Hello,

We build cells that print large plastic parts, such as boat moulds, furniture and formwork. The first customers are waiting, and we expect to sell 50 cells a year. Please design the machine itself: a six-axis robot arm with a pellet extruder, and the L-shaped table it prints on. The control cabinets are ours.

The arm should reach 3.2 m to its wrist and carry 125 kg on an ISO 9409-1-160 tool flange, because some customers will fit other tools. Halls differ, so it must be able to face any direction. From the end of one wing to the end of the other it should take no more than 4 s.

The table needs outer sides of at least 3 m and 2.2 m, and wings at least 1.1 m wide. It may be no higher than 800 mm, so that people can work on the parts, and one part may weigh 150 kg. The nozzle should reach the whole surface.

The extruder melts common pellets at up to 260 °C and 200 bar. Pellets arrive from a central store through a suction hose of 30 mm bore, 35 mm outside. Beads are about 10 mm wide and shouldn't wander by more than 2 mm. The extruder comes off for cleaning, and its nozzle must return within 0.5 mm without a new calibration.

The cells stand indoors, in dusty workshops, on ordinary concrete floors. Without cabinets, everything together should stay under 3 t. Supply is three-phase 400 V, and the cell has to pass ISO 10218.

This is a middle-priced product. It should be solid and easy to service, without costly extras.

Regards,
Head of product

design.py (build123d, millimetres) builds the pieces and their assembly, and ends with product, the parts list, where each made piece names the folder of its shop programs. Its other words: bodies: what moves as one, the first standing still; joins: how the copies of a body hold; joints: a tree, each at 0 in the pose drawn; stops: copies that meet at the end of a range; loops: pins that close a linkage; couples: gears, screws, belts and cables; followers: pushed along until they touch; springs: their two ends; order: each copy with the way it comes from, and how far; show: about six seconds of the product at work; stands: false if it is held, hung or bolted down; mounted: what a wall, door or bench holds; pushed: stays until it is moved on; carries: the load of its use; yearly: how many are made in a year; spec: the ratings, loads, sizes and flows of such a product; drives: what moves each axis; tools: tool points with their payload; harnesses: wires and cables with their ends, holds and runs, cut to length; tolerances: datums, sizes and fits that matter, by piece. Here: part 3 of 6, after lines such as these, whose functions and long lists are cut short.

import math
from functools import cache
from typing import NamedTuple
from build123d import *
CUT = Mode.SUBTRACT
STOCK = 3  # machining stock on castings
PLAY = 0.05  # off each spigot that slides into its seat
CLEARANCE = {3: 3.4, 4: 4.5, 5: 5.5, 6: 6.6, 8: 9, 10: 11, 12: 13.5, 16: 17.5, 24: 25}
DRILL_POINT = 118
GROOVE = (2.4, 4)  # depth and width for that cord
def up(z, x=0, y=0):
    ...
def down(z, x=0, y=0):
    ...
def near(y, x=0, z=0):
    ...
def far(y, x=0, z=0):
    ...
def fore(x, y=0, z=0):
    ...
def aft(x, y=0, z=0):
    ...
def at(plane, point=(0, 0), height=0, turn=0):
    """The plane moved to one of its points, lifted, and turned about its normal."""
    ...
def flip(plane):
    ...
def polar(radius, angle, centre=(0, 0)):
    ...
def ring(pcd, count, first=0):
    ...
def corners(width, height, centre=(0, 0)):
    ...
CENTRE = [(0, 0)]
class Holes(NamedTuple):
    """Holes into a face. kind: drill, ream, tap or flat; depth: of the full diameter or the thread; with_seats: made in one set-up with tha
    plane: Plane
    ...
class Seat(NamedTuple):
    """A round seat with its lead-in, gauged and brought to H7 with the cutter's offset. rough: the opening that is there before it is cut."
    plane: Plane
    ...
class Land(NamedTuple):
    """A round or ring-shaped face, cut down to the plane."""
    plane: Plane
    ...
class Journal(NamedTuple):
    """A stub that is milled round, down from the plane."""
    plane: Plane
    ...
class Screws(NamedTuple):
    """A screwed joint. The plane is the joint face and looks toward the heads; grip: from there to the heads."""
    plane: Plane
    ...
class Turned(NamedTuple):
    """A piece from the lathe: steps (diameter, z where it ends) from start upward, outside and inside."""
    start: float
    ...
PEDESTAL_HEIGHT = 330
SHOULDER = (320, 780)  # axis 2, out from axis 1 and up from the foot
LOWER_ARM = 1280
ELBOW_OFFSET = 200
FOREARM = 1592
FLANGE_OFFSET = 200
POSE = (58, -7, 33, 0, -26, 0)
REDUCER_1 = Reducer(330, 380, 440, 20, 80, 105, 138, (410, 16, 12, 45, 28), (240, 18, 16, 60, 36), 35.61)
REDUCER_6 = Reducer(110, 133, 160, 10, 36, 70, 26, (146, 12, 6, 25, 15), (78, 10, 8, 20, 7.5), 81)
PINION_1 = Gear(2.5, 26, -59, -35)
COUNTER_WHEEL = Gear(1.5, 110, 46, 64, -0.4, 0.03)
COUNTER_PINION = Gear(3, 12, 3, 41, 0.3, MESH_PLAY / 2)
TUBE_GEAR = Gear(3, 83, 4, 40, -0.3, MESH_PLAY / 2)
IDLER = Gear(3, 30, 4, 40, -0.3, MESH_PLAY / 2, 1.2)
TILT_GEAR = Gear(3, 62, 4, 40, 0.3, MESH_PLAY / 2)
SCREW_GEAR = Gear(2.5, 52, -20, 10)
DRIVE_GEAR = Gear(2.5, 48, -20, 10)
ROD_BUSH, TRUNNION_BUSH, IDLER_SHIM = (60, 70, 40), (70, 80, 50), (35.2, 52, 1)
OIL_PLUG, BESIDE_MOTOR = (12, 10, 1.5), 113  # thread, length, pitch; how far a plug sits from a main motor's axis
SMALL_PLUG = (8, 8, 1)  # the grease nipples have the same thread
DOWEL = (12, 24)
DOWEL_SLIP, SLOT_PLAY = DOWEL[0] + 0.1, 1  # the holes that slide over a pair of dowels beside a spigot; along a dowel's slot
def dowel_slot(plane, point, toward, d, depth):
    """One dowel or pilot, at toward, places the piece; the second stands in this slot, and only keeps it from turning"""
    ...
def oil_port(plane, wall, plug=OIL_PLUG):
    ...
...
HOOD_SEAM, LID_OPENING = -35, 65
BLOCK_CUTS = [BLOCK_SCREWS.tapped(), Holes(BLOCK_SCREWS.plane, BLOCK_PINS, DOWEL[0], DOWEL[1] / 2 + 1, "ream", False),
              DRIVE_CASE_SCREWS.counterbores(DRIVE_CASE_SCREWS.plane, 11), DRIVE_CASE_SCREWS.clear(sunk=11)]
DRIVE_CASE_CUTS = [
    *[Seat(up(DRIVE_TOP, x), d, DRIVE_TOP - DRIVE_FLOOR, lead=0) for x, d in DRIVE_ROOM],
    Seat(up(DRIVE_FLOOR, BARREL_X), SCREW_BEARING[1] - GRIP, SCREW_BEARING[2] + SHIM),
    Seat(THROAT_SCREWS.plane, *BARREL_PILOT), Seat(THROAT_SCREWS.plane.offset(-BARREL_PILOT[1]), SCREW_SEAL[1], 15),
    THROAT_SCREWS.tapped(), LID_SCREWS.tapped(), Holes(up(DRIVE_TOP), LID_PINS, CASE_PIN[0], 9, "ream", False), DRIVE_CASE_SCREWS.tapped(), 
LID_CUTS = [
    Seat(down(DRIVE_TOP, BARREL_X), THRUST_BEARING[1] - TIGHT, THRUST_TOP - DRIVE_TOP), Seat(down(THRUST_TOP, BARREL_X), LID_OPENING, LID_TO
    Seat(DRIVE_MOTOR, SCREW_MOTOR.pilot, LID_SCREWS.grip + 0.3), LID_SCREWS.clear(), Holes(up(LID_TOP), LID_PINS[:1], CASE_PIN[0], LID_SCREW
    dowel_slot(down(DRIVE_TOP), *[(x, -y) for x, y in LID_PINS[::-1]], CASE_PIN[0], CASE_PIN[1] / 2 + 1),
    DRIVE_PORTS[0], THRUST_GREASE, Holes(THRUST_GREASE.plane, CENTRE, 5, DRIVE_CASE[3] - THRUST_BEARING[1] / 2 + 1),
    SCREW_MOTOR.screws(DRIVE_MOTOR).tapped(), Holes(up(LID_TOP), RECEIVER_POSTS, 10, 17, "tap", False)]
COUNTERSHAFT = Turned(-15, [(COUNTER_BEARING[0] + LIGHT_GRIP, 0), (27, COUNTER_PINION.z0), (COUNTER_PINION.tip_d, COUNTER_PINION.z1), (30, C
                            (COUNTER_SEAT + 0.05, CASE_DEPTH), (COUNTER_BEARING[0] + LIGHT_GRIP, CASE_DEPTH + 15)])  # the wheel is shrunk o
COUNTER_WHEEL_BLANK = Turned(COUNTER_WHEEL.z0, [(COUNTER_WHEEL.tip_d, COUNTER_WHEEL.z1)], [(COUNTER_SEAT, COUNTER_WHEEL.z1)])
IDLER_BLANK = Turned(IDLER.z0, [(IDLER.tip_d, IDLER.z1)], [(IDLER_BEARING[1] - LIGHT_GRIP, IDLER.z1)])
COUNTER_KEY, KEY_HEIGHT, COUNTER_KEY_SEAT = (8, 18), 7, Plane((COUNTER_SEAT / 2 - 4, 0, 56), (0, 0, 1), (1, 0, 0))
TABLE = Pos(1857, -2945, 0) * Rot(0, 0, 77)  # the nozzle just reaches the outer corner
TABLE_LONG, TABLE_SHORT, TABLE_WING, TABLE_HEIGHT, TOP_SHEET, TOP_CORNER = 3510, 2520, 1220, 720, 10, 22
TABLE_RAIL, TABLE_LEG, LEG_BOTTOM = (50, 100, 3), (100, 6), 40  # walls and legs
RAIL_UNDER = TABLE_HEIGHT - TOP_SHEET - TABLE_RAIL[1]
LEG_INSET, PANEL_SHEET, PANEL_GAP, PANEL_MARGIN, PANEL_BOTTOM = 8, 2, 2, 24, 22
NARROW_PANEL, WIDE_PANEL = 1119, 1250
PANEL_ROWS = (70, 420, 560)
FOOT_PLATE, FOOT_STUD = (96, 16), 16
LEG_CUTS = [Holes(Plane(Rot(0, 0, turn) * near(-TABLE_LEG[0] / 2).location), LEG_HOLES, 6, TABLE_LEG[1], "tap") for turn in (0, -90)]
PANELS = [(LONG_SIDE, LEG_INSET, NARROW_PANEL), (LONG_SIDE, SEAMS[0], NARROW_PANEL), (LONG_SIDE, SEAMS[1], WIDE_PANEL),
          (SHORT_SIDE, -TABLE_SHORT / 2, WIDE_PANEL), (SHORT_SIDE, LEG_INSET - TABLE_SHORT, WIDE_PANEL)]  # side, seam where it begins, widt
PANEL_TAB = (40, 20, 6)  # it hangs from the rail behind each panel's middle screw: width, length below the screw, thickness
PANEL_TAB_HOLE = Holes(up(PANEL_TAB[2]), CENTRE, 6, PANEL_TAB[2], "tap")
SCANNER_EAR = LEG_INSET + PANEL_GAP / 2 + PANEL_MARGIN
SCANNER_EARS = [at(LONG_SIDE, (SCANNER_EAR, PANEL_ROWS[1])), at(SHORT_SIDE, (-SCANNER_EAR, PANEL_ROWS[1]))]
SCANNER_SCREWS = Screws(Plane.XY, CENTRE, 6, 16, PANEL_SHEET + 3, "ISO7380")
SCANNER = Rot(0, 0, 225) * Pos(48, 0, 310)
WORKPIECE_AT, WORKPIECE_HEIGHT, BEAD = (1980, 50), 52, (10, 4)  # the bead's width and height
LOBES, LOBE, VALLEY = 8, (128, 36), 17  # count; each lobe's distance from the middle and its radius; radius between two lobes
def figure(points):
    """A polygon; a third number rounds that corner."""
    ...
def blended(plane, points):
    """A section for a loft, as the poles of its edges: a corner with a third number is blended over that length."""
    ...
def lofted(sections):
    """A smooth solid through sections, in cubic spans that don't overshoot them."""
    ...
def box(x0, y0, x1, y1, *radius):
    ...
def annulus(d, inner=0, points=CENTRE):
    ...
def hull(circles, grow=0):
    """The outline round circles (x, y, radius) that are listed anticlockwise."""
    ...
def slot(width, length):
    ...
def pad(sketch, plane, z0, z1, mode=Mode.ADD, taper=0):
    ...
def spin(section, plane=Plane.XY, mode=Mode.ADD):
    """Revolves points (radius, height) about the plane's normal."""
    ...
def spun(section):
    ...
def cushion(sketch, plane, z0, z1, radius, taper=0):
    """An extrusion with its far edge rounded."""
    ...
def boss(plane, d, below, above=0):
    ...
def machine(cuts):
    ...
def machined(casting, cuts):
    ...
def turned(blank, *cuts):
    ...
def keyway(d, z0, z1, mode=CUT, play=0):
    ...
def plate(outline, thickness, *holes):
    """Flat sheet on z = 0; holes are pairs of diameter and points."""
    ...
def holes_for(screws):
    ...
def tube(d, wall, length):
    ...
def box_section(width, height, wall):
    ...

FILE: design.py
@cache
def base_rib():
    with BuildPart() as p:
        loft([up(z) * box(x0, y0, x1, y1, corner) for z, x0, x1, y0, y1, corner in BASE_RIB], ruled=True)
        fillet(p.edges().group_by(Axis.Z)[-1], 5)
    return p.part

@cache
def base_casting():
    with BuildPart() as p:
        spin(BASE_SECTION)
        pad(figure(TAIL_SECTION), fore(0), TAIL_END, -150)
        add([Rot(0, 0, angle) * base_rib() for angle in BASE_RIB_ANGLES])
        spin(BASE_ROOM, mode=CUT)
        pad(annulus(94), Plane.XY, 150, 260, CUT)
        pad(box(*TUNNEL), fore(0), TAIL_END, -100, CUT)
        pad(box(*HATCH), Plane.XY, 100, 200, CUT)
        for outline in (TIE_BAR, TIE_TONGUE):
            pad(box(*outline), Plane.XY, *TIE_LEVELS)
        add(cushion(box(*BASE_LUG), Plane.XY, TAIL_TOP - 5, BASE_LUG_TOP, 3, 1.5))
        for side in (-1, 1):
            crest = (side * BASE_LUG_CREST / 2, BASE_LUG_TOP)
            foot = polar(30, side * STOP_SWING - 90, crest)
            pad(figure([crest, foot, (foot[0], BASE_LUG_TOP)]), fore(0), BASE_LUG[0], BASE_LUG[2], CUT)
    return p.part


def make_base():
    return machined(base_casting(), BASE_CUTS)


def make_cable_tube():
    with BuildPart() as p:
        CABLE_TUBE.build()
        pad(annulus(REDUCER_1.bore, REDUCER_1.bore - 2 * GROOVE[0]), up(CABLE_TUBE_GROOVE), 0, GROOVE[1], CUT)
    return p.part


def on_cover(plane, points):
    return [tuple(plane.from_local_coords(p))[:2] for p in points]


def make_base_cover():
    return plate(box(*BASE_COVER), COVER_SHEET, holes_for(BASE_COVER_SCREWS), (BUTTON_HOLE, on_cover(BRAKE_BOARD, BRAKE_BUTTONS)),
                 (STANDOFF[0], on_cover(BRAKE_BOARD, BOARD_HOLES) + on_cover(MEASURING_BOARD, BOARD_HOLES)),
                 (BATTERY_SCREWS.m, on_cover(BATTERY, BATTERY_SCREWS.points)), (GUARD_SCREWS.m, on_cover(GUARD_SEAT, GUARD_SCREWS.points)))


def make_button_guard():
    with BuildPart() as p:
        add(plate(box(*BUTTON_GUARD), GUARD_SHEET, holes_for(GUARD_SCREWS), (GUARD_WELL, [ENABLE_BUTTON])))
        pad(hull([(*AXIS_BUTTONS[k], GUARD_WELL / 2) for k in (0, -1)]), Plane.XY, 0, GUARD_SHEET, CUT)
    return p.part


def make_connector_plate():
    (x, y), (w, h) = POWER_SOCKET, POWER_CUTOUT
    with BuildPart() as p:
        add(plate(box(*CONNECTOR_PLATE), COVER_SHEET, holes_for(CONNECTOR_SCREWS), (SIGNAL_CUTOUT, [SIGNAL_SOCKET]), (DRAIN_UNION[0] + 0.5, [DRAIN_AT]),
                  (4, POWER_SOCKET_SCREWS.points + SIGNAL_SOCKET_SCREWS.points)))
        pad(box(x - w / 2, y - h / 2, x + w / 2, y + h / 2, 2), Plane.XY, 0, COVER_SHEET, CUT)
    return p.part


def make_drain_nipple():
    (flats, length), r = DRAIN_NIPPLE, OIL_PLUG[0] / 2
    with BuildPart() as p:
        spin([(0, -OIL_PLUG[1]), (r, -OIL_PLUG[1]), (r, 0), (9, 0), (9, length, 1), (0, length)])
        pad(figure(ring(flats / math.cos(math.pi / 6), 6)), Plane.XY, 0, 8)
        pad(annulus(DRAIN_HOSE[1] - 1), Plane.XY, -OIL_PLUG[1], length, CUT)
    return p.part


def make_drain_union():
    m, _, outside, inside = DRAIN_UNION
    with BuildPart() as p:
        spin([(0, -inside), (9, -inside, 1), (9, 0), (m / 2, 0), (m / 2, outside), (0, outside)])
        pad(figure(ring(DRAIN_NUT[0] / math.cos(math.pi / 6), 6)), Plane.XY, 0, -DRAIN_NUT[1])
        pad(annulus(DRAIN_HOSE[1] - 1), Plane.XY, -inside, outside, CUT)
        machine([DRAIN_OUTLET])
    return p.part


def make_drain_nut():
    return plate(figure(ring(DRAIN_NUT[0] / math.cos(math.pi / 6), 6)), DRAIN_NUT[1], (DRAIN_UNION[0], CENTRE))


def make_power_socket():
    with BuildPart() as p:
        add(plate(box(-70, -22, 70, 22, 4), POWER_SOCKET_SCREWS.grip, (CLEARANCE[4], corners(*POWER_FLANGE))))
        pad(box(-59, -21, 59, 21, 4), Plane.XY, 0, 29)
        pad(box(-55, -17, 55, 17, 2), Plane.XY, -14, 0)
        pad(box(-55, -17, 55, 17, 2), Plane.XY, 15, 29, CUT)
    return p.part


def make_signal_socket():
    with BuildPart() as p:
        add(plate(box(-17, -17, 17, 17, 3), SIGNAL_SOCKET_SCREWS.grip, (CLEARANCE[4], corners(25, 25))))
        spin([(0, -10), (9.8, -10), (9.8, 0), (11.5, 0), (11.5, 24), (9.5, 24), (9.5, 10), (0, 10)])
    return p.part


@cache
def make_board():
    x, y = BOARD_SIZE[0] / 2, BOARD_SIZE[1] / 2
    return plate(box(-x, -y, x, y), BOARD_THICKNESS, (BOARD_HOLE, BOARD_HOLES))


def make_measuring_board():
    return make_board()


def make_brake_board():
    return make_board()


@cache
def make_standoff():
    return plate(annulus(STANDOFF[0], 3), STANDOFF[1])


@cache
def make_button_cap():
    r, under = BUTTON_HOLE / 2, -COVER_SHEET
    return spun([(0, under - 2.5), (3, under - 2.5), (3, 0.5), (r - 1.5, 0.5), (r - 1.5, under - 1.5), (r - 0.5, under - 1.5), (r + 0.5, under),
                 (r, under), (r, 0), (r + 2, 0), (r + 2, 1.5, 1), (0, 1.5)])


def make_earth_bar():
    x, y, height = EARTH_BAR_SIZE[0] / 2, EARTH_BAR_SIZE[1] / 2, EARTH_BAR_SIZE[2]
    with BuildPart() as p:
        add(plate(box(-x, -y, x, y), height, holes_for(EARTH_BAR_SCREWS)))
        pad(annulus(6, 0, [(k * EARTH_PITCH, 0) for k in range(-4, 5)]), Plane.XY, height, height + 4)
    return p.part


def make_battery():
    x, y, height = BATTERY_SIZE[0] / 2, BATTERY_SIZE[1] / 2, BATTERY_SIZE[2]
    with BuildPart() as p:
        add(plate(box(-8, -46, 8, 46, 4), BATTERY_SCREWS.grip, holes_for(BATTERY_SCREWS)))
        add(cushion(box(-x, -y, x, y, 4), Plane.XY, 0, height, 3))
    return p.part


# ================================================================ frame

def stack(rows, plane):
    """Rounded rectangles (height, x0, x1, y0, y1, corner) over a plane, for a loft."""
    return [blended(plane.offset(h), [(x0, y0, r), (x1, y0, r), (x1, y1, r), (x0, y1, r)]) for h, x0, x1, y0, y1, r in rows]


def inner_horn():
    with BuildPart() as p:
        pad(figure(INNER_HORN), near(0), -INNER_HORN_SIDES[1], -INNER_HORN_SIDES[0])
        fillet(p.faces().filter_by(Axis.Y).edges() - p.faces().filter_by(Axis.X).edges(), HORN_EDGE)
    return p.part


def tower_room():
    def section(z, x0, x1, y0, y1, corner):
        c = corner / 2
        return blended(up(z), [(x0 + c, y0), (x1 - c, y0), (x1, y0 + c), (x1, y1 - c), (x1 - c, y1), (x0 + c, y1), (x0, y1 - c), (x0, y0 + c)])

    return lofted([section(*row) for row in TOWER_ROOM]) - far(0, *SHOULDER).location * plate(annulus(378), 250)


@cache
def frame_casting():
    with BuildPart() as p:
        spin(DECK_SECTION)
        add(lofted(stack(TOWER_ROWS, Plane.XY)))
        spin(SHOULDER_SECTION, far(0, *SHOULDER))
        add([lofted(stack(OUTER_HORN, fore(0))), inner_horn()])
        add(cushion(box(-99, -99, 99, 99, 26), flip(MOTOR_1), -STOCK, 72, 20))
        pad(annulus(180), up(DECK_PADS), -10, STOCK)
        boss(DECK_CLAMP, 56, 25, STOCK)
        add(cushion(box(*TOWER_COVER), TOWER_WINDOW, -30, 0, 2))
        add(cushion(slot(34, 90), RAIL_SCREWS.plane, -30, 0, 2))
        add(cushion(box(-92, -49, 92, 29, 8), STOP_PIVOT, -70, STOCK, 2))
        pad(annulus(24, 0, RESTING_PADS), RAIL_SCREWS.plane, -20, 0)
        spin(DECK_ROOM, mode=CUT)
        add(cushion(box(150, -80, 228, 80, 14), Plane.XY, 334, 361, 5), mode=CUT)  # cores out the stop's boss
        pad(annulus(80), MOTOR_1, -62, 10, CUT)
        spin(SHOULDER_ROOM, far(0, *SHOULDER), CUT)
        add(tower_room(), mode=CUT)
        pad(box(-70, -44, 70, 44, 20), TOWER_WINDOW, -60, 1, CUT)
    return p.part


def make_frame():
    return machined(frame_casting(), FRAME_CUTS)


@cache
def make_stop_block():
    (x0, y0), (x1, y1) = [polar(DAMPER[0] / 2 + 1.5, angle - DAMPER_SLANT, DAMPER_AT) for angle in (-90, 90)]
    half = [(20, -19, 60), (x0, y0, 1), (x1, y1, 1), (24, 16, 30)]
    return machined(plate(figure(half + [(-x, y, radius) for x, y, radius in half[::-1]]), STOP_BLOCK_HEIGHT), STOP_BLOCK_CUTS)


def make_stop_pin():
    return machined(plate(hull(STOP_PIN_OUTLINE), STOP_PIN[2]), STOP_PIN_CUTS)


def make_stop_holder():
    with BuildPart() as p:
        pad(box(*STOP_HOLDER), Plane.XY, 0, STOP_HOLDER_DEPTH)
        pad(hull(STOP_POCKET), Plane.XY, 0, STOP_POCKET_DEPTH, CUT)
        machine(STOP_HOLDER_CUTS)
    return p.part


def make_shoulder_cover():
    return plate(box(*TOWER_COVER), COVER_SHEET, holes_for(TOWER_COVER_SCREWS))


def make_cable_bracket():
    t, width, upright, foot, height = GUIDE_BRACKET
    with BuildPart() as p:
        pad(figure([(foot, 0), (foot, t), (upright + t, t, t), (upright + t, height), (upright, height), (upright, 0, 2 * t)]), near(0), -width / 2, width / 2)
        machine([GUIDE_BRACKET_SCREWS.clear(GUIDE_BRACKET_SCREWS.plane.offset(-DECK_PADS)), GUIDE_BRACKET_TAPS])
    return p.part


def make_guard_rail():
    with BuildPart() as p:
        with BuildLine():
            run = Line((0, 0), (RAIL_RUN, 0))
            bend = JernArc(run @ 1, run % 1, RAIL_BEND, 90)
            Line(bend @ 1, bend @ 1 + (0, RAIL_RETURN))
        with BuildSketch(Plane.YZ):
            Rectangle(RAIL_BAR, RAIL_BAR)
        sweep()
        machine(RAIL_CUTS)
    return p.part


def keyed_gear(blank, gear):
    with BuildPart() as p:
        blank.build()
        keyway(round(blank.inside[0][0]), blank.start, blank.end)
        gear.cut()
    return p.part


def make_axis_1_pinion():
    return keyed_gear(PINION_1_BLANK, PINION_1)


# ================================================================ lower arm

def arm_section(z, half, face, outer, inner):
    """Eight sides, with a slight crown toward the parting line on the two broad ones."""
    bevel = min(ARM_BEVEL, 0.33 * (inner - outer))
    side = [(face, outer), (half, outer + bevel), (half, inner - 0.7 * bevel), (half - 40, inner)]
    return blended(up(z), [(0, outer - ARM_CROWN), *[(x, y, ARM_EDGE) for x, y in side], (0, inner + ARM_CROWN), *[(-x, y, ARM_EDGE) for x, y in side[::-1]]])


def arm_room_section(z, half, face, outer, inner):
    floor = next((hub.origin.Y - reducer.output_screws[4] - 5 for hub, reducer, *_ in HUBS if abs(z - hub.origin.Z) < HUB_REACH), inner - ARM_WALL)
    side_wall = max(ARM_WALL, ROOT_WALL - ROOT_TAPER * max(0, z - HUB_REACH))
    half, face, outer = half - side_wall, face - ARM_WALL / 3, outer + ARM_WALL
    side = [(face, outer), (half, outer + 0.8 * ARM_BEVEL), (half, floor - 22), (half - 30, floor)]
    return blended(up(z), side + [(-x, y) for x, y in side[::-1]])


@cache
def lower_arm_room():
    return lofted([arm_room_section(*row) for row in ARM_ROWS[1:-1]])


@cache
def lower_arm_skin():
    return lofted([arm_section(*row) for row in ARM_ROWS])


def balancer_ears():
    outline = hull([(*EAR, 48), (*polar(60, EAR_ANGLE), 100)])
    with BuildPart() as p:
        add(cushion(outline, near(0), -20, -EAR_OUTER + 2, 6))
        pad(annulus(80, 0, [EAR]), near(0), -EAR_INNER, 0)
        pad(annulus(700, 328), near(BALANCER_Y), -EAR_GAP / 2 - STOCK, EAR_GAP / 2 + STOCK, CUT)
        for side in (near, far):
            pad(annulus(EAR_PAD), side(BALANCER_Y, *EAR), EAR_GAP / 2 - STOCK, EAR_GAP / 2 + STOCK)
    return p.part


@cache
def lower_arm_casting():
    with BuildPart() as p:
        add(lower_arm_skin())
        add([*[hub.location * spun([(0, -HUB_RECESS), (radius, -HUB_RECESS, 4), (radius, rim, 8), (0, rim)]) for hub, _, radius, _, rim in HUBS],
             *[cushion(annulus(36), plane, -20, 0, 2) for plane in ARM_BOSSES],
             cushion(box(-62, -19, 62, 19, 6), HOOD_PAD, -14, 0, 1.5), cushion(annulus(42), FRONT_BOSS, -14, 0, 2, 8),
             *[cushion(slot(40, 100), at(plane, turn=90), -24, 0, 2) for plane in ARM_PADS],
             *[cushion(box(-STOP_LUG / 2, -18, STOP_LUG / 2, 18, 6), plane, -58, 0, 3) for plane in STOP_LUGS]])
        add([lower_arm_room(),
             Rot(0, LOWER_HOOD_SLANT, 0) * fore(-300).location * plate(figure(LOWER_HOOD), 600),
             at(UPPER_HUB, (0, UPPER_HOOD_CENTRE)).location * spun(UPPER_HOOD)], mode=CUT)
        add(balancer_ears())
        for point in ARM_BOSS_AT:
            boss(at(flip(CLAMP_BAR_SCREWS.plane), point), CLAMP_BAR_BOSS, 18)
        add([hub.offset(reducer.output_screws[4] + STOCK).location * spun([(0, 0), (pocket, 0, 4), (pocket + 11, 130), (0, 130)])
             for hub, reducer, _, pocket, _ in HUBS], mode=CUT)
    return p.part


def make_lower_arm():
    return machined(lower_arm_casting(), ARM_CUTS)


def make_clamp_bar():
    length, width, thickness = CLAMP_BAR
    return machined(plate(box(-length / 2, -width / 2, length / 2, width / 2, 3), thickness), CLAMP_BAR_TAPS)


# ================================================================ balancer

@cache
def balancer_casting():
    with BuildPart() as p:
        spin(CAN_SECTION)
        for side in (near(0), far(0)):
            spin([(0, 150), (72, 150), (54, TRUNNION_FACE - 3), (50, TRUNNION_FACE + 2), (38, TRUNNION_FACE + 2), (38, TRUNNION_FACE + BRACKET_WIDTH),
                  (0, TRUNNION_FACE + BRACKET_WIDTH)], side)
        boss(CAN_BOSS, 40, 20)
        spin(CAN_RIB, CAN_RIB_AT)
        add(cushion(box(-35, -45, 35, 45, 10), aft(-180, 0, 10), 0, 14, 2, 5))
        spin(CAN_ROOM, mode=CUT)
    return p.part


def make_balancer_housing():
    return machined(balancer_casting(), CAN_CUTS)


def make_balancer_cover():
    return plate(annulus(CAN_COVER[0]), CAN_COVER[1], holes_for(CAN_COVER_SCREWS), (BREATHER.d, CENTRE))


def make_breather():
    with BuildPart() as p:
        pad(annulus(BREATHER.d, BREATHER.d / 2), Plane.XY, -BREATHER.depth, 0)
        pad(figure(ring(17 / math.cos(math.pi / 6), 6)), Plane.XY, 0, 6)
    return p.part


def make_rod_guide():
    return turned(GUIDE, GUIDE_SCREWS.clear(Plane.XY))


def make_balancer_rod():
    return turned(ROD, PISTON_SCREWS.tapped())


def make_piston():
    return machined(spun(PISTON_SECTION), PISTON_CUTS)


def spring_seat(name):
    return ROD_START + stroke(POSE[1]) + EYE_Z - round(EYE_Z) - PISTON_SEAT + SPRINGS[name][3]


def balancer_spring(name):
    return tube(SPRINGS[name][1], SPRINGS[name][0], CAN_WALL - spring_seat(name))


def make_outer_spring():
    return balancer_spring("outer")


def make_middle_spring():
    return balancer_spring("middle")


def make_inner_spring():
    return balancer_spring("inner")


def make_rod_eye():
    with BuildPart() as p:
        pad(hull(EYE_OUTLINE), Plane.XY, -EYE_WIDTH / 2, EYE_WIDTH / 2)
        machine(EYE_CUTS)
    return p.part


def make_eye_spacer():
    return turned(EYE_SPACER)


def make_eye_shaft():
    return turned(EYE_SHAFT, PULLER_THREAD)


@cache
def make_pivot_bracket():
    with BuildPart() as p:
        pad(figure(BRACKET_OUTLINE), Plane.XY, -BRACKET_WIDTH / 2, BRACKET_WIDTH / 2)
        machine(BRACKET_CUTS)
    return p.part


# ================================================================ elbow and forearm

@cache
def elbow_casting():
    with BuildPart() as p:
        spin(ELBOW_RING, far(0))
        spin(ELBOW_BARREL, TUBE_AXIS)
        add(cushion(figure(ELBOW_WEB), near(0), 78, 124, 14))
        add(cushion(hull([(x, -y, r) for x, y, r in ROOM_4[::-1]], CASE_RIM), flip(GEARS_4), -STOCK, CASE_FLOOR + 2, 6))
        add(cushion(slot(40, 84), at(POST_SCREWS.plane, turn=90), -30, 0, 2))
        add(cushion(box(-20, -30, 20, 30, 8), ELBOW_CLAMP, -50, 0, 2))
        spin(ELBOW_RING_ROOM, far(0), CUT)
        spin(ELBOW_BARREL_ROOM, TUBE_AXIS, CUT)
        pad(annulus(104), MOTOR_4, -40, 10, CUT)
        for point in ELBOW_EARS:
            pad(annulus(36, 0, [point]), GEARS_4, -22, -8)
    return p.part


def make_elbow_housing():
    return machined(elbow_casting(), ELBOW_CUTS)

def cover_casting(case, *bosses):
    """A tub with a rim, drafted from its joint face; bosses are (centre, diameter, top)."""
    with BuildPart() as p:
        add(cushion(hull(case.circles, CASE_RIM), Plane.XY, -STOCK, CASE_FLANGE, 1.5, CASE_DRAFT))
        add(cushion(hull(case.circles, CASE_WALL + 1), Plane.XY, 0, CASE_TOP, 20, CASE_DRAFT))
        for centre, d, top in bosses:
            boss(up(top, *centre), d, top - CASE_DEPTH + 8)
        add(cushion(hull(case.circles), Plane.XY, -STOCK, CASE_DEPTH, 8, CASE_DRAFT), mode=CUT)
    return p.part


@cache
def elbow_cover_casting():
    top = CAP_SEAT.origin.Z
    return cover_casting(CASE_4, ((0, 0), 198, top), (CASE_4.counter, 76, COUNTER_BOSS), ((0, 100), 62, top), *PLUG_BOSSES[:2])


def make_elbow_cover():
    return machined(elbow_cover_casting(), COVER_4_CUTS)


def make_cable_cap():
    with BuildPart() as p:
        spin(CAP_SECTION)
        pad(box(-14, -14, 14, 50, 13), near(0), -100, -60, CUT)
        machine([CAP_SCREWS.clear(Plane.XY)])
    return p.part


@cache
def make_countershaft():
    with BuildPart() as p:
        COUNTERSHAFT.build()
        COUNTER_PINION.cut()
        pad(slot(*COUNTER_KEY), COUNTER_KEY_SEAT, 0, KEY_HEIGHT, CUT)
    return p.part


@cache
def make_counter_wheel():
    return keyed_gear(COUNTER_WHEEL_BLANK, COUNTER_WHEEL)


TUBE_GEAR_CUTS = [TUBE_GEAR_SCREWS.counterbores(TUBE_GEAR_SCREWS.plane, 11), TUBE_GEAR_SCREWS.clear(sunk=11)]


def make_tube_gear():
    return turned(TUBE_GEAR_BLANK, *TUBE_GEAR_CUTS, TUBE_GEAR)


TUBE_CUTS = [TUBE_GEAR_SCREWS.tapped(down(TUBE.start)), Holes(up(TUBE_END), EXTENDER_SCREWS.points, CLEARANCE[12], ARM_FLANGE[1]),
             Holes(up(TUBE_END), ARM_PINS, DOWEL_SLIP, ARM_FLANGE[1], "ream"), zero_mark(far(85, 0, 206))]


def make_forearm_tube():
    with BuildPart() as p:
        TUBE.build()
        spin(TUBE_ROOM, mode=CUT)
        machine(TUBE_CUTS)
    return p.part


@cache
def extender_casting():
    with BuildPart() as p:
        spin(EXTENDER_SECTION)
        for angle in range(0, 360, 60):
            pad(figure(EXTENDER_RIB), Plane(Rot(0, 0, angle) * near(0).location), -7, 7)
        spin(EXTENDER_ROOM, mode=CUT)
        pad(annulus(145, EXTENDER_WEB[2]), Plane.XY, *EXTENDER_WEB[:2])
    return p.part


def make_arm_extender():
    return machined(extender_casting(), EXTENDER_CUTS)


def post_foot():
    """The outline of the post's inner leg, and its two screw holes."""
    holes = [tuple(POST.to_local_coords(POST_SCREWS.plane.from_local_coords(p)))[:2] for p in POST_SCREWS.points]
    start, half = POST_SHEET + POST_BEND, POST_WIDTH / 2
    return [(start, -half), (45, -half, 10), (172, -198, 18), (238, -132, 18), (95, half, 30), (start, half)], holes


POST_CUTS = [*[DRESS_CLAMP.screws(Plane(POST.location.inverse() * seat.location)).tapped(through=POST_SHEET) for seat in DRESS_CLAMPS],
             HOSE_CLAMP.screws(Plane(POST.location.inverse() * HOSE_CLAMP_SEAT.location)).tapped(through=POST_SHEET),
             POST_CLAMP.screws(POST_CLAMP_SEAT).tapped(through=POST_SHEET)]


def make_cable_post():
    t, start, half = POST_SHEET, POST_SHEET + POST_BEND + 1, POST_WIDTH / 2
    foot, holes = post_foot()
    with BuildPart() as p:
        pad(figure([(POST_LENGTH, 0), (POST_LENGTH, t), (t, t, POST_BEND), (t, POST_SPAN - t, POST_BEND), (start, POST_SPAN - t), (start, POST_SPAN),
                    (0, POST_SPAN, POST_BEND + t), (0, 0, POST_BEND + t)]), near(0), -half, half)
        pad(figure(foot), up(POST_SPAN), -t, 0)
        pad(annulus(CLEARANCE[POST_SCREWS.m], 0, holes), up(POST_SPAN), -t, 0, CUT)
        machine(POST_CUTS)
    return p.part


# ================================================================ wrist

@cache
def wrist_casting():
    with BuildPart() as p:
        pad(hull(ROOM_5, CASE_RIM), near(0), -WRIST_HALF - STOCK, WRIST_HALF + STOCK)
        spin(WRIST_NECK, fore(0))
        add(cushion(box(-18, -47, 18, 47, 8), NECK_CLAMP, -30, 0, 2))
        pad(box(FORK_THROAT, -FORK_HALF, 200, FORK_HALF, 20), Plane.XY, -150, 150, CUT)
        spin(IDLER_BOSS, flip(at(GEARS_5, IDLER_AT)))
        pad(annulus(176), MOTOR_5, 2, 2 * WRIST_HALF, CUT)
        pad(annulus(104), MOTOR_5, -40, 10, CUT)
        spin(WRIST_NECK_ROOM, fore(0), CUT)
        pad(annulus(92), near(0), -150, 150, CUT)
    return p.part


def make_wrist_housing():
    return machined(wrist_casting(), WRIST_CUTS)


@cache
def wrist_cover_casting():
    return cover_casting(CASE_5, (CASE_5.counter, 92, COUNTER_BOSS), *PLUG_BOSSES[2:])


@cache
def make_wrist_cover():
    return machined(wrist_cover_casting(), COVER_5_CUTS)


def make_idler():
    return turned(IDLER_BLANK, IDLER)


def make_idler_pin():
    with BuildPart() as p:
        IDLER_PIN.build()
        pad(annulus(IDLER_CIRCLIP[1], IDLER_GROOVE[0]), Plane.XY, *IDLER_GROOVE[1:], CUT)
    return p.part


@cache
def make_idler_shim():
    bore, outside, thickness = IDLER_SHIM
    return plate(annulus(outside, bore), thickness)


def make_idler_circlip():
    bore, outside, thickness = IDLER_CIRCLIP
    with BuildPart() as p:
        pad(annulus(outside, bore), Plane.XY, 0, thickness)
        pad(box(0, -2, outside, 2), Plane.XY, 0, thickness, CUT)
    return p.part


TILT_GEAR_CUTS = [TILT_GEAR_SCREWS.counterbores(up(AXLE_END), 14), TILT_GEAR_SCREWS.clear(up(AXLE_END), 14),
                  Holes(down(AXLE_END), TILT_PINS, DOWEL[0], DOWEL[1] / 2 + 1, "ream", False)]


def make_tilt_gear():
    tip, edge = TILT_GEAR.tip_d / 2, TILT_GEAR_BLANK.edge
    with BuildPart() as p:
        add(turned(TILT_GEAR_BLANK, *TILT_GEAR_CUTS, TILT_GEAR))
        for z, inward in ((TILT_GEAR.z0, 1), (TILT_GEAR.z1, -1)):
            spin([(tip - edge, z), (tip + edge, z), (tip + edge, z + 2 * inward * edge)], mode=CUT)
    return p.part


def make_hollow_axle():
    return turned(HOLLOW_AXLE, *HOLLOW_AXLE_CUTS)


def make_cable_drum():
    (angle, height), (span, floor), r = DRUM_TIE, DRUM_NOTCH, DRUM.outside[0][0] / 2
    half = polar(r, span / 2)[1]
    with BuildPart() as p:
        DRUM.build()
        for x, y in DRUM_SCREWS.points:
            pad(figure([(-5, -5, 4), (7, -5), (7, 5), (-5, 5, 4)]), at(DRUM_SCREWS.plane, (x, y), turn=math.degrees(math.atan2(y, x))), 0, DRUM_SCREWS.grip)
        pad(box(-3, -8, 3, -5, 1), Plane(Rot(0, 0, angle) * fore(r, 0, height).location), -6, 1, CUT)
        pad(box(-half, 0, half, 40, 10), Plane(Rot(0, 0, angle - span / 2 - 15) * fore(0, 0, floor).location), 0, r + 1, CUT)
        machine([DRUM_SCREWS.clear()])
    return p.part


@cache
def tilt_casting():
    with BuildPart() as p:
        spin(TILT_SECTION, fore(0))
        for side in (near(-TILT_HALF), far(TILT_HALF)):
            boss(side, 112, 70, STOCK)
        pad(box(-52, -52, 52, 52, 22), fore(0), -100, 160, CUT)
        pad(annulus(140, TILT_WEB[2]), fore(0), *TILT_WEB[:2])
        pad(annulus(HOLLOW_AXLE.inside[0][0]), far(0), 0, 100, CUT)
    return p.part


def make_tilt_housing():
    return machined(tilt_casting(), TILT_CUTS)


def make_tilt_cover():
    return plate(annulus(TILT_COVER), COVER_SHEET, holes_for(TILT_COVER_SCREWS))


OUTRIGGER_TAPS = BUNDLE_CLAMP.screws(Plane(OUTRIGGER.location.inverse() * OUTRIGGER_CLAMP.location)).tapped(through=OUTRIGGER_SHEET)
OUTRIGGER_CUTS = [Holes(up(OUTRIGGER_SHEET), CASE_6_SCREWS.points, CLEARANCE[CASE_6_SCREWS.m], OUTRIGGER_SHEET), OUTRIGGER_TAPS]


def make_outrigger():
    half, tip = OUTRIGGER_WIDTH / 2, min(on_cover(OUTRIGGER_TAPS.plane, OUTRIGGER_TAPS.points))
    with BuildPart() as p:
        with BuildSketch():
            Circle(REDUCER_6.flange_d / 2 + 2)
            for limb_end in ((0, 0), tip):
                add(hull([(OUTRIGGER_KNEE, 0, half), (*limb_end, half)]))
            Circle(REDUCER_6.body_d / 2 + 0.5, mode=CUT)
        extrude(amount=OUTRIGGER_SHEET)
        machine(OUTRIGGER_CUTS)
    return p.part


DISC_SEAT = up(TOOL_DISC.inside[0][1])
TOOL_DISC_CUTS = [REDUCER_6.output_joint().counterbores(DISC_SEAT, 8.5), REDUCER_6.output_joint().clear(DISC_SEAT, 8.5),
                  Holes(Plane.XY, TOOL_SCREWS.points + SPARE_TOOL_HOLES, TOOL_SCREWS.m, 18, "tap"), Holes(Plane.XY, TOOL_PINS, DOWEL[0], 18, "ream"),
                  zero_mark(fore(100, 0, -9))]


def make_tool_disc():
    return turned(TOOL_DISC, *TOOL_DISC_CUTS)


# ================================================================ extruder

ADAPTER_CUTS = [Seat(up(ADAPTER_THICKNESS), ADAPTER_BORE, ADAPTER_THICKNESS + ADAPTER_PILOT[1] + 0.3),
                Land(down(0), 266, ADAPTER_PILOT[0] + 30, ADAPTER_PILOT[1]), Journal(down(-ADAPTER_PILOT[1]), *ADAPTER_PILOT),
                TOOL_SCREWS.counterbores(Plane.XY, 13), TOOL_SCREWS.clear(Plane.XY, 13), BLOCK_SCREWS.clear(Plane.XY),
                Holes(up(ADAPTER_THICKNESS), BLOCK_PINS[:1], DOWEL[0], ADAPTER_THICKNESS, "ream"),
                *[dowel_slot(up(ADAPTER_THICKNESS), point, toward, DOWEL[0], ADAPTER_THICKNESS + 0.3) for point, toward in (BLOCK_PINS[::-1], TOOL_PINS + CENTRE)]]


def make_tool_adapter():
    with BuildPart() as p:
        pad(box(*BLOCK_OUTLINE), Plane.XY, -ADAPTER_PILOT[1], ADAPTER_THICKNESS)
        machine(ADAPTER_CUTS)
    return p.part


def make_extruder_bracket():
    with BuildPart() as p:
        pad(box(*BLOCK_OUTLINE), fore(0), ADAPTER_THICKNESS, BLOCK_FRONT)
        machine(BLOCK_CUTS)
    return p.part


def make_drive_case():
    with BuildPart() as p:
        pad(box(*DRIVE_CASE), Plane.XY, DRIVE_BOTTOM, DRIVE_TOP)
        machine(DRIVE_CASE_CUTS)
    return p.part


def make_drive_lid():
    with BuildPart() as p:
        pad(box(*DRIVE_CASE), Plane.XY, DRIVE_TOP, LID_TOP)
        machine(LID_CUTS)
    return p.part


def make_screw_gear():
    return keyed_gear(SCREW_GEAR_BLANK, SCREW_GEAR)


def make_drive_gear():
    return keyed_gear(DRIVE_GEAR_BLANK, DRIVE_GEAR)


FEED_HOLE = Holes(FEED_PORT.offset(-15), CENTRE, FEED_TUBE[0] + 0.1, 80, "flat", False)
THROAT_CUTS = [Holes(down(THROAT.start), THROAT_SCREWS.points, CLEARANCE[THROAT_SCREWS.m], THROAT_LENGTH / 2 + 3),
               Holes(Plane.XY, [(x, -y) for x, y in THROAT_SCREWS.points], CLEARANCE[THROAT_SCREWS.m], THROAT_LENGTH / 2 + 3),
               FEED_HOLE, Holes(BARREL_LOCK_SEAT, CENTRE, BARREL_LOCK[0], 29, "tap"), WATER_WAYS, *WATER_PORTS,
               *[oil_port(at(WATER_WAYS.plane, p), 10, SMALL_PLUG) for p in WATER_WAYS.points]]


def make_feed_throat():
    with BuildPart() as p:
        THROAT.build()
        for d, z0, z1 in (WATER_GROOVE, *THROAT_GROOVES):
            pad(annulus(d), Plane.XY, z0, z1, CUT)
        machine(THROAT_CUTS)
    return p.part


@cache
def make_water_elbow():
    m, length, height, reach = WATER_ELBOW
    with BuildPart() as p:
        spin([(0, -length), (m / 2, -length), (m / 2, 1), (6, 1), (6, height + 6.5, 3), (0, height + 6.5)])
        pad(figure(ring(13 / math.cos(math.pi / 6), 6)), Plane.XY, 1, 6)
        pad(annulus(11), fore(0, 0, height), 0, reach)
        pad(annulus(4), fore(0, 0, height), 0, reach, CUT)
        pad(annulus(5), Plane.XY, -length, height + 2.5, CUT)
    return p.part


def shield_foot(start):
    """The part of the heat shield that lies under the throat, with its strip from y = start."""
    half = SHIELD_WIDTH / 2
    with BuildSketch() as outline:
        Circle(SHIELD_FOOT / 2)
        add(box(-half, start, half, 0))
    holes = [tuple(Vector(point).rotate(Axis.Z, -SHIELD_TURN))[:2] for point in THROAT_CUTS[1].points]
    return plate(outline.sketch, SHIELD_SHEET, (75, CENTRE), (CLEARANCE[THROAT_SCREWS.m], holes))


SHIELD_CUTS = [JUNCTION_SCREWS.tapped(at(SHIELD_FACE, (0, THROAT_SCREWS.grip)), SHIELD_SHEET)]


def make_heat_shield():
    t, y = SHIELD_SHEET, -SHIELD_OFFSET
    with BuildPart() as p:
        add(shield_foot(y + 3 * t))
        pad(figure([(y + 3 * t, 0), (y + 3 * t, t), (y, t, 2 * t), (y, -SHIELD_DROP), (y + t, -SHIELD_DROP), (y + t, 0, t)]), fore(0), -SHIELD_WIDTH / 2, SHIELD_WIDTH / 2)
        machine(SHIELD_CUTS)
    return p.part


def make_barrel():
    with BuildPart() as p:
        BARREL.build()
        pad(annulus(FEED_TUBE[0] - 2 * FEED_TUBE[1] + 1), FEED_PORT, -108, -40, CUT)
        pad(annulus(BARREL_LOCK[0] + 0.2), BARREL_LOCK_SEAT, -BARREL_LOCK[1], 0, CUT)
    return p.part


def make_feed_screw():
    flight = Face(Wire([Edge.make_line(polar(8, -45), polar(17.4, -20)), Edge.make_three_point_arc(polar(17.4, -20), (17.4, 0), polar(17.4, 20)),
                        Edge.make_line(polar(17.4, 20), polar(8, 45)), Edge.make_line(polar(8, 45), polar(8, -45))]))
    turn = Solid.extrude_linear_with_rotation(flight, (0, 0, 0), (0, 0, FLIGHT_LEAD), 360)
    with BuildPart() as p:
        spin(FEED_SCREW)
        add([Pos(0, 0, FEED_SCREW[1][1] + 1 + k * FLIGHT_LEAD) * turn for k in range(FLIGHT_TURNS)], clean=False)
        keyway(22, 20, 100, Mode.ADD, 0.02)
        machine([DRAW_SCREW.tapped(up(FEED_SCREW[-1][1]))])
    return p.part


SPANNER_HOLES = [Holes(side(sign * 30, 0, -10), CENTRE, 6, 6, "drill", False) for side, sign in ((aft, -1), (fore, 1))]
NOZZLE_CUTS = [*SPANNER_HOLES, RUPTURE_PORT, Holes(RUPTURE_PORT.plane, CENTRE, RUPTURE_NOSE, NOZZLE_WALL + 1)]


def make_nozzle():
    with BuildPart() as p:
        NOZZLE.build()
        spin([*NOZZLE_TIP, (NOZZLE_TIP[-1][0], 0)], up(NOZZLE.start), CUT)
        spin([(0, 0), (NOZZLE_MOUTH[0] / 2, 0), (NOZZLE_BORE.d / 2, -NOZZLE_MOUTH[1]), (0, -NOZZLE_MOUTH[1])], up(NOZZLE.end), CUT)
        machine([NOZZLE_BORE, ORIFICE, *NOZZLE_CUTS])
    return p.part


def make_rupture_plug():
    port, (d, out, drop) = RUPTURE_PORT, RUPTURE_ELBOW
    r, neck, nose = port.d / 2, port.drill / 2 - 0.25, RUPTURE_NOSE / 2 - PLAY
    cone = [(q, -port.drilled - (port.drill / 2 - q) / math.tan(math.radians(DRILL_POINT / 2))) for q in (nose, neck)]
    with BuildPart() as p:
        spin([(0, -NOZZLE_WALL), (nose, -NOZZLE_WALL), *cone, (neck, 1 - port.depth), (r, 1 - port.depth), (r, out + r, 3), (0, out + r)])
        pad(figure(ring(14 / math.cos(math.pi / 6), 6)), Plane.XY, 2, 8)
        pad(annulus(d), far(0, 0, out), 0, drop)
        pad(annulus(d - 4), far(0, 0, out), 0, drop, CUT)
        pad(annulus(RUPTURE_NOSE - 1.5), Plane.XY, 0.5 - NOZZLE_WALL, out + 2, CUT)
    return p.part


@cache
def make_band_heater():
    (d, length), (x, _, z) = HEATER, HEATER_OUTLET
    with BuildPart() as p:
        Turned(-length, [(d, 0)], [(BARREL.outside[0][0], 0)], 1).build()
        add(cushion(box(-4, -14, 4, 0, 2), fore(0, 0, z), d / 2 - 2, x + 3.5, 1))
        for point in HEATER_SCREWS.points:
            pad(box(-5, -6, 7, 6, 3), at(HEATER_SCREWS.plane, point), -HEATER_LUG, HEATER_SCREWS.grip)
        pad(box(-d, -2, 0, 2), Plane.XY, 0, -length, CUT)
        machine([HEATER_SCREWS.clear(), HEATER_SCREWS.tapped(through=HEATER_LUG)])
    return p.part

def make_barrel_lagging():
    bottom, top, last_band = LAGGING_ROWS[0][0], LAGGING_ROWS[-1][0], HEATER_TOP - (ZONES - 1) * HEATER_PITCH - HEATER[1]
    laps = [Pos((left + right) / 2, 0, z) * Rot(0, slant, 0) * Ellipse((right - left) / 2 / math.cos(math.radians(slant)), LAGGING_DEPTH)
            for z, left, right, slant in LAGGING_ROWS]
    with BuildPart() as p:
        loft(laps, ruled=True)
        spin([(0, 0), *NOZZLE_TIP, (NOZZLE_TIP[-1][0], -NOZZLE.start), (0, -NOZZLE.start)], up(BARREL.start + NOZZLE.start), CUT)
        pad(annulus(BARREL.outside[0][0] - LAGGING_GRIP), Plane.XY, BARREL.start, top, CUT)
        for room in (annulus(HEATER[0]), *map(hull, LAGGING_RIDGES)):
            pad(room, Plane.XY, last_band, top, CUT)
        # the rupture plug stands free in a pocket that is open downward
        pad(box(-56, -10, -24, 10, 4), Plane.XY, bottom, BARREL.start, CUT)
    return p.part


def make_junction_box():
    """It stands on two feet, so that air passes between it and the shield."""
    x, y, depth = JUNCTION_SIZE[0] / 2, JUNCTION_SIZE[1] / 2, JUNCTION_SIZE[2]
    with BuildPart() as p:
        add(cushion(box(-x, -y, x, y, 5), Plane.XY, JUNCTION_FEET, JUNCTION_FEET + depth, 3))
        for u, v in JUNCTION_SCREWS.points:
            pad(box(-18, -12, 18, 12, 5), at(Plane.XY, (u, v - math.copysign(7, v))), 0, JUNCTION_FEET)
        for level, out, d in PACK_GLANDS.values():
            pad(figure(ring(d, 6)), fore(x, level, out), 0, GLAND_LENGTH)
        machine([JUNCTION_SCREWS.clear(Plane.XY)])
    return p.part


def feed_drop_section():
    r, wall, (length, angle), (tip, foot) = FEED_TUBE[0] / 2, FEED_TUBE[1], FEED_LEAD_IN, FEED_LEAD_ROUNDS
    return [(r - wall, -FEED_DROP), (r, -FEED_DROP), (r, -length, foot), (r - length * math.tan(math.radians(angle)), 0, tip), (r - wall, 0)]


def make_feed_tube():
    (d, wall), (angle, radius) = FEED_TUBE, FEED_BEND
    with BuildPart() as p:
        spin(feed_drop_section())
        with BuildLine(Plane.XZ):
            bend = JernArc((0, -FEED_DROP), (0, -1), radius, -angle)
            Line(bend @ 1, bend @ 1 + (bend % 1) * FEED_RUN)
        with BuildSketch(up(-FEED_DROP)):
            add(annulus(d, d - 2 * wall))
        sweep()
    return p.part


RECEIVER_POST_CUTS = [RECEIVER_SCREWS._replace(points=CENTRE).tapped(up(RECEIVER_POST.end)), Holes(fore(9, 0, 60), CENTRE, 5, 18)]  # the cross hole takes a tommy bar


@cache
def make_receiver_post():
    return turned(RECEIVER_POST, *RECEIVER_POST_CUTS)


PLATE_TAP = CONDUIT_CLAMP.screws(TOOL_CLAMP.offset(-RECEIVER_PLATE_Z)).tapped(through=RECEIVER_SHEET)


def make_receiver_plate():
    clamp_holes = on_cover(TOOL_CLAMP, PLATE_TAP.points)
    outline = hull([(*clamp_holes[0], 16), (*RECEIVER_POSTS[2], 14), (*RECEIVER_AT, 42), (*RECEIVER_POSTS[0], 14)])
    return plate(outline, RECEIVER_SHEET, holes_for(RECEIVER_SCREWS), (FEED_TUBE[0] + 0.4, [RECEIVER_AT]), (PLATE_TAP.d, clamp_holes))


def cone_mandrel():
    """The inside of the receiver's cone."""
    d, wall = RECEIVER_TUBE
    slope = math.atan2(CONE_HEIGHT - wall, d / 2 - wall - CONE_BOTTOM)
    return [(0, wall), (CONE_BOTTOM, wall), (d / 2 - wall, CONE_HEIGHT)], slope


def make_receiver_cone():
    (_, corner, rim), slope = cone_mandrel()
    wall, hole = RECEIVER_TUBE[1], FEED_TUBE[0] / 2 + 0.2
    return spun([(hole, wall), corner, rim, (rim[0] + wall * math.sin(slope), rim[1] - wall * math.cos(slope)),
                 (corner[0] + wall * math.tan(slope / 2), 0, wall), (hole, 0)])


def make_discharge_valve():
    d, wall = FEED_TUBE
    with BuildPart() as spout:
        pad(annulus(d), Plane.XY, 0, -FLAP[1] - 10)
        pad(box(-d * 2, -100, FLAP[2] / 2, 0), at(FLAP_PIVOT, turn=FLAP_SHUT), -d, d, CUT)
    with BuildPart() as p:
        spin(VALVE_SECTION)
        spin(VALVE_ROOM, mode=CUT)
        add(spout.part)
        pad(annulus(d - 2 * wall), Plane.XY, VALVE_SECTION[0][1], VALVE_GROOVE, CUT)
        pad(annulus(d + 2 * GROOVE[0]), up(VALVE_GROOVE), 0, GROOVE[1], CUT)
        pad(annulus(FLAP_PIN), FLAP_PIVOT, -27, 27)
        for side in (-1, 1):
            pad(annulus(2 * FLAP_PIN), FLAP_PIVOT, side * (FLAP[0] / 4 + 0.2), side * 26)
    return p.part


def make_discharge_flap():
    """It hangs along -y from its knuckle."""
    width, length, sheet = FLAP
    with BuildPart() as p:
        with BuildSketch(fore(-sheet / 2)):
            with Locations((-length / 2 - 1, 0)):
                Ellipse(length / 2 - 1, width / 2)
            add(box(-length / 2, -width / 4, 0, width / 4))
        extrude(amount=sheet)
        pad(annulus(FLAP_PIN + 2), Plane.XY, -width / 4, width / 4)
        pad(annulus(FLAP_PIN + 0.2), Plane.XY, -width / 4, width / 4, CUT)
    return p.part


INLET_HOLE = Holes(Plane(Rot(0, 0, INLET_BEARING) * fore(RECEIVER_TUBE[0] / 2, 0, INLET_Z).location * Rot(-INLET_SLOPE, 0, 0)).offset(5), CENTRE, FEED_TUBE[0] + 0.2, 15, "flat")
RECEIVER_CUTS = [INLET_HOLE, *[Holes(Plane(Pos(0, 0, RECEIVER_HEIGHT) * lug.location), CENTRE, RIVET_NUT[0], 3) for lug in LOADER_LUGS]]


def make_rivet_nut():
    return plate(annulus(RIVET_NUT[0], LOADER_SCREWS.m), -RIVET_NUT[1])


def make_bearing_cap():
    r = LID_OPENING / 2
    return spun([(r - 1.5, -5), (r - 0.5, -5), (r, -4), (r, 0), (r + 2, 0), (r + 2, 1.5), (r, 1.5), (r - 1, 9, 3), (0, 9), (0, 7.5), (r - 2.5, 7.5, 2)])


def make_receiver_body():
    return machined(tube(*RECEIVER_TUBE, RECEIVER_HEIGHT), RECEIVER_CUTS)


def make_receiver_inlet():
    return tube(*FEED_TUBE, INLET_LENGTH)


def make_hose_cuff():
    """The hose turns freely in this cuff, so the wrist doesn't twist it; its two halves are one body"""
    r, seat, length = CUFF[0] / 2, FEED_TUBE[0] / 2, CUFF[1]
    bore = seat - FEED_TUBE[1]
    return spun([(seat, -length / 2), (r, -length / 2, 1), (r, length / 2, 2), (bore, length / 2), (bore, 0), (seat, 0)])


def make_loader_head():
    r, height, seat = HOOD[0] / 2, HOOD[1], RECEIVER_TUBE[0] / 2
    with BuildPart() as p:
        spin([(seat, -10), (r + 2, -10), (r + 2, 0), (r, 2), (r, height, 5), (14, height), (12, height + 22, 6), (0, height + 22), (0, -70), (45, -70), (55, 0), (seat, 0)])
        for lug in LOADER_LUGS:
            add(cushion(box(-9, -12, 9, 40, 2), lug, 0, LOADER_SCREWS.grip, 1))
            machine([LOADER_SCREWS.clear(lug)])
        seam = Plane(Rot(0, 0, HOOD_SEAM) * fore(r).location)
        pad(box(-6, 2, 6, height - 6), seam, -2, 1)
        boss(at(seam, (0, height - 18), 3), 10, 3)
    return p.part


# ================================================================ table

def table_rail(length):
    with BuildPart() as p:
        pad(box_section(*TABLE_RAIL), fore(0), 0, length)
    return p.part


def make_long_rail():
    return table_rail(TABLE_LONG)


def make_wing_rail():
    return table_rail(TABLE_SHORT - TABLE_WING)


def make_cross_rail():
    return table_rail(TABLE_WING - 2 * TABLE_RAIL[0])


@cache
def make_table_leg():
    return machined(plate(box_section(TABLE_LEG[0], *TABLE_LEG), RAIL_UNDER - LEG_BOTTOM), LEG_CUTS)


@cache
def make_foot_plate():
    half = FOOT_PLATE[0] / 2
    return plate(box(-half, -half, half, half, 6), FOOT_PLATE[1], (FOOT_STUD, CENTRE))


@cache
def make_levelling_foot():
    return spun([(0, 0), (40, 0), (40, 5), (14, 14), (14, 20), (FOOT_STUD / 2, 20), (FOOT_STUD / 2, 80), (0, 80)])


def make_table_top():
    return plate(figure([(TOP_CORNER, 0, 1), (TABLE_LONG, 0, 2), (TABLE_LONG, TABLE_WING, 2), (TABLE_WING, TABLE_WING, 6), (TABLE_WING, TABLE_SHORT, 2),
                         (0, TABLE_SHORT, 2), (0, TOP_CORNER, 1)]), TOP_SHEET)


def panel_holes(width, start=0):
    return [(start + x, z) for x in (PANEL_MARGIN, width - PANEL_MARGIN) for z in PANEL_ROWS] + [(start + width / 2, PANEL_ROWS[-1])]


@cache
def make_panel_tab():
    width, below, thickness = PANEL_TAB
    top = RAIL_UNDER - PANEL_ROWS[-1]
    return plate(figure([(-width / 2, -below, 6), (width / 2, -below, 6), (width / 2, top, 1), (-width / 2, top, 1)]), thickness, (PANEL_TAB_HOLE.d, CENTRE))


def panel_screws(side):
    """All of one side's screws but the one that also holds the scanner."""
    points = [p for plane, seam, width in PANELS if plane is side for p in panel_holes(width, seam + PANEL_GAP / 2)]
    return Screws(side, [(x, z) for x, z in points if (abs(x), z) != (SCANNER_EAR, PANEL_ROWS[1])], 6, 12, PANEL_SHEET, "ISO7380")


def panel_places(width):
    return [TABLE * at(side, (seam + PANEL_GAP / 2, 0)).location for side, seam, its_width in PANELS if its_width == width]


def side_panel(width):
    return plate(box(0, PANEL_BOTTOM, width, RAIL_UNDER - 6, 2), PANEL_SHEET, (CLEARANCE[6], panel_holes(width)))


def make_narrow_panel():
    return side_panel(NARROW_PANEL)


def make_wide_panel():
    return side_panel(WIDE_PANEL)


def make_scanner():
    """Hung upside down, with the corner mount that grips the two panels."""
    corner = -48 - math.sqrt(2) * (LEG_INSET - PANEL_SHEET)
    with BuildPart() as p:
        add(cushion(figure([(-45, -52, 12), (52, -52, 30), (52, 52, 30), (-45, 52, 12)]), Plane.XY, 0, 95, 10))
        pad(figure([(corner, 0), (corner - 30, -30), (-40, -36), (-40, 36), (corner - 30, 30)]), Plane.XY, 10, 85)
        pad(annulus(12), up(0, -10), 90, 103)
        for window in (box(-28, 2, 28, 34, 3), box(-11, 72, 11, 100, 3), annulus(6, 0, [(-36, 55), (36, 55)])):
            pad(window, fore(52), 0, -6, CUT)
        for ear in [Plane(SCANNER.inverse() * plane.location) for plane in SCANNER_EARS]:
            pad(box(-20, -90, 12, 12, 5) if ear.origin.Y > 0 else box(-12, -90, 20, 12, 5), ear, PANEL_SHEET, SCANNER_SCREWS.grip)
            machine([SCANNER_SCREWS.clear(ear)])
    return p.part


def make_scanner_window():
    return spun([(0, 0), (48, 0), (40, -58), (0, -58)])


def make_scanner_guard():
    return spun([(0, -58), (41, -58), (41, -54), (52, -54, 2), (52, -62, 2), (0, -62)])


def lobe_points(number, grow=0):
    """Where a lobe of the printed part begins, its tip, where it ends, and the bottom of the valley after it; grow: out from the bead's middle."""
    (distance, radius), half = LOBE, 180 / LOBES
    along, across = polar(distance, half)
    valley, angle = along - math.sqrt((radius + VALLEY) ** 2 - across ** 2), 2 * half * number
    centre = Vector(polar(distance, angle))
    begin, finish = [tuple(centre + (Vector(polar(valley, angle + side * half)) - centre).normalized() * (radius + grow))[:2] for side in (-1, 1)]
    return begin, polar(distance + radius + grow, angle), finish, polar(valley - VALLEY + grow, angle + half)


def make_printed_part():
    with BuildPart() as p:
        with BuildSketch():
            for grow, mode in ((BEAD[0] / 2, Mode.ADD), (-BEAD[0] / 2, CUT)):
                with BuildLine():
                    for k in range(LOBES):
                        begin, tip, finish, valley = lobe_points(k, grow)
                        ThreePointArc(begin, tip, finish)
                        ThreePointArc(finish, valley, lobe_points(k + 1, grow)[0])
                make_face(mode=mode)
        extrude(amount=WORKPIECE_HEIGHT)
    return p.part


# ================================================================ where the links stand

BASE = Pos(0, 0, PEDESTAL_HEIGHT) * Rot(0, 0, -POSE[0])
FRAME = BASE * Rot(0, 0, POSE[0])
ARM = FRAME * Pos(SHOULDER[0], 0, SHOULDER[1]) * Rot(0, POSE[1], 0)
ELBOW = ARM * Pos(0, 0, LOWER_ARM) * Rot(0, POSE[2], 0)
FORE = ELBOW * TUBE_AXIS.location * Rot(0, 0, POSE[3])
WRIST = ELBOW * Pos(FOREARM, 0, ELBOW_OFFSET) * Rot(POSE[3], 0, 0)
TILT = WRIST * Rot(0, POSE[4], 0)
TOOL = TILT * Pos(FLANGE_OFFSET, 0, 0) * Rot(POSE[5], 0, 0)
BALANCER_SLOPE = math.degrees(math.atan2(eye_centre(POSE[1])[1] - TRUNNION[1], eye_centre(POSE[1])[0] - TRUNNION[0]))
CAN = FRAME * Pos(TRUNNION[0], BALANCER_Y, TRUNNION[1]) * Rot(0, 90 - BALANCER_SLOPE, 0)
ROD_END = CAN * Pos(0, 0, spring_seat("outer") + PISTON_SEAT)
EYE = ROD_END * Plane((0, 0, ROD_LENGTH + EYE_SHANK), (0, 0, 1), (0, -1, 0)).location
CASE_4_FLOOR, CASE_5_FLOOR, CABLE_CHEEK = ELBOW * GEARS_4.location, WRIST * GEARS_5.location, WRIST * CABLE_SIDE.location
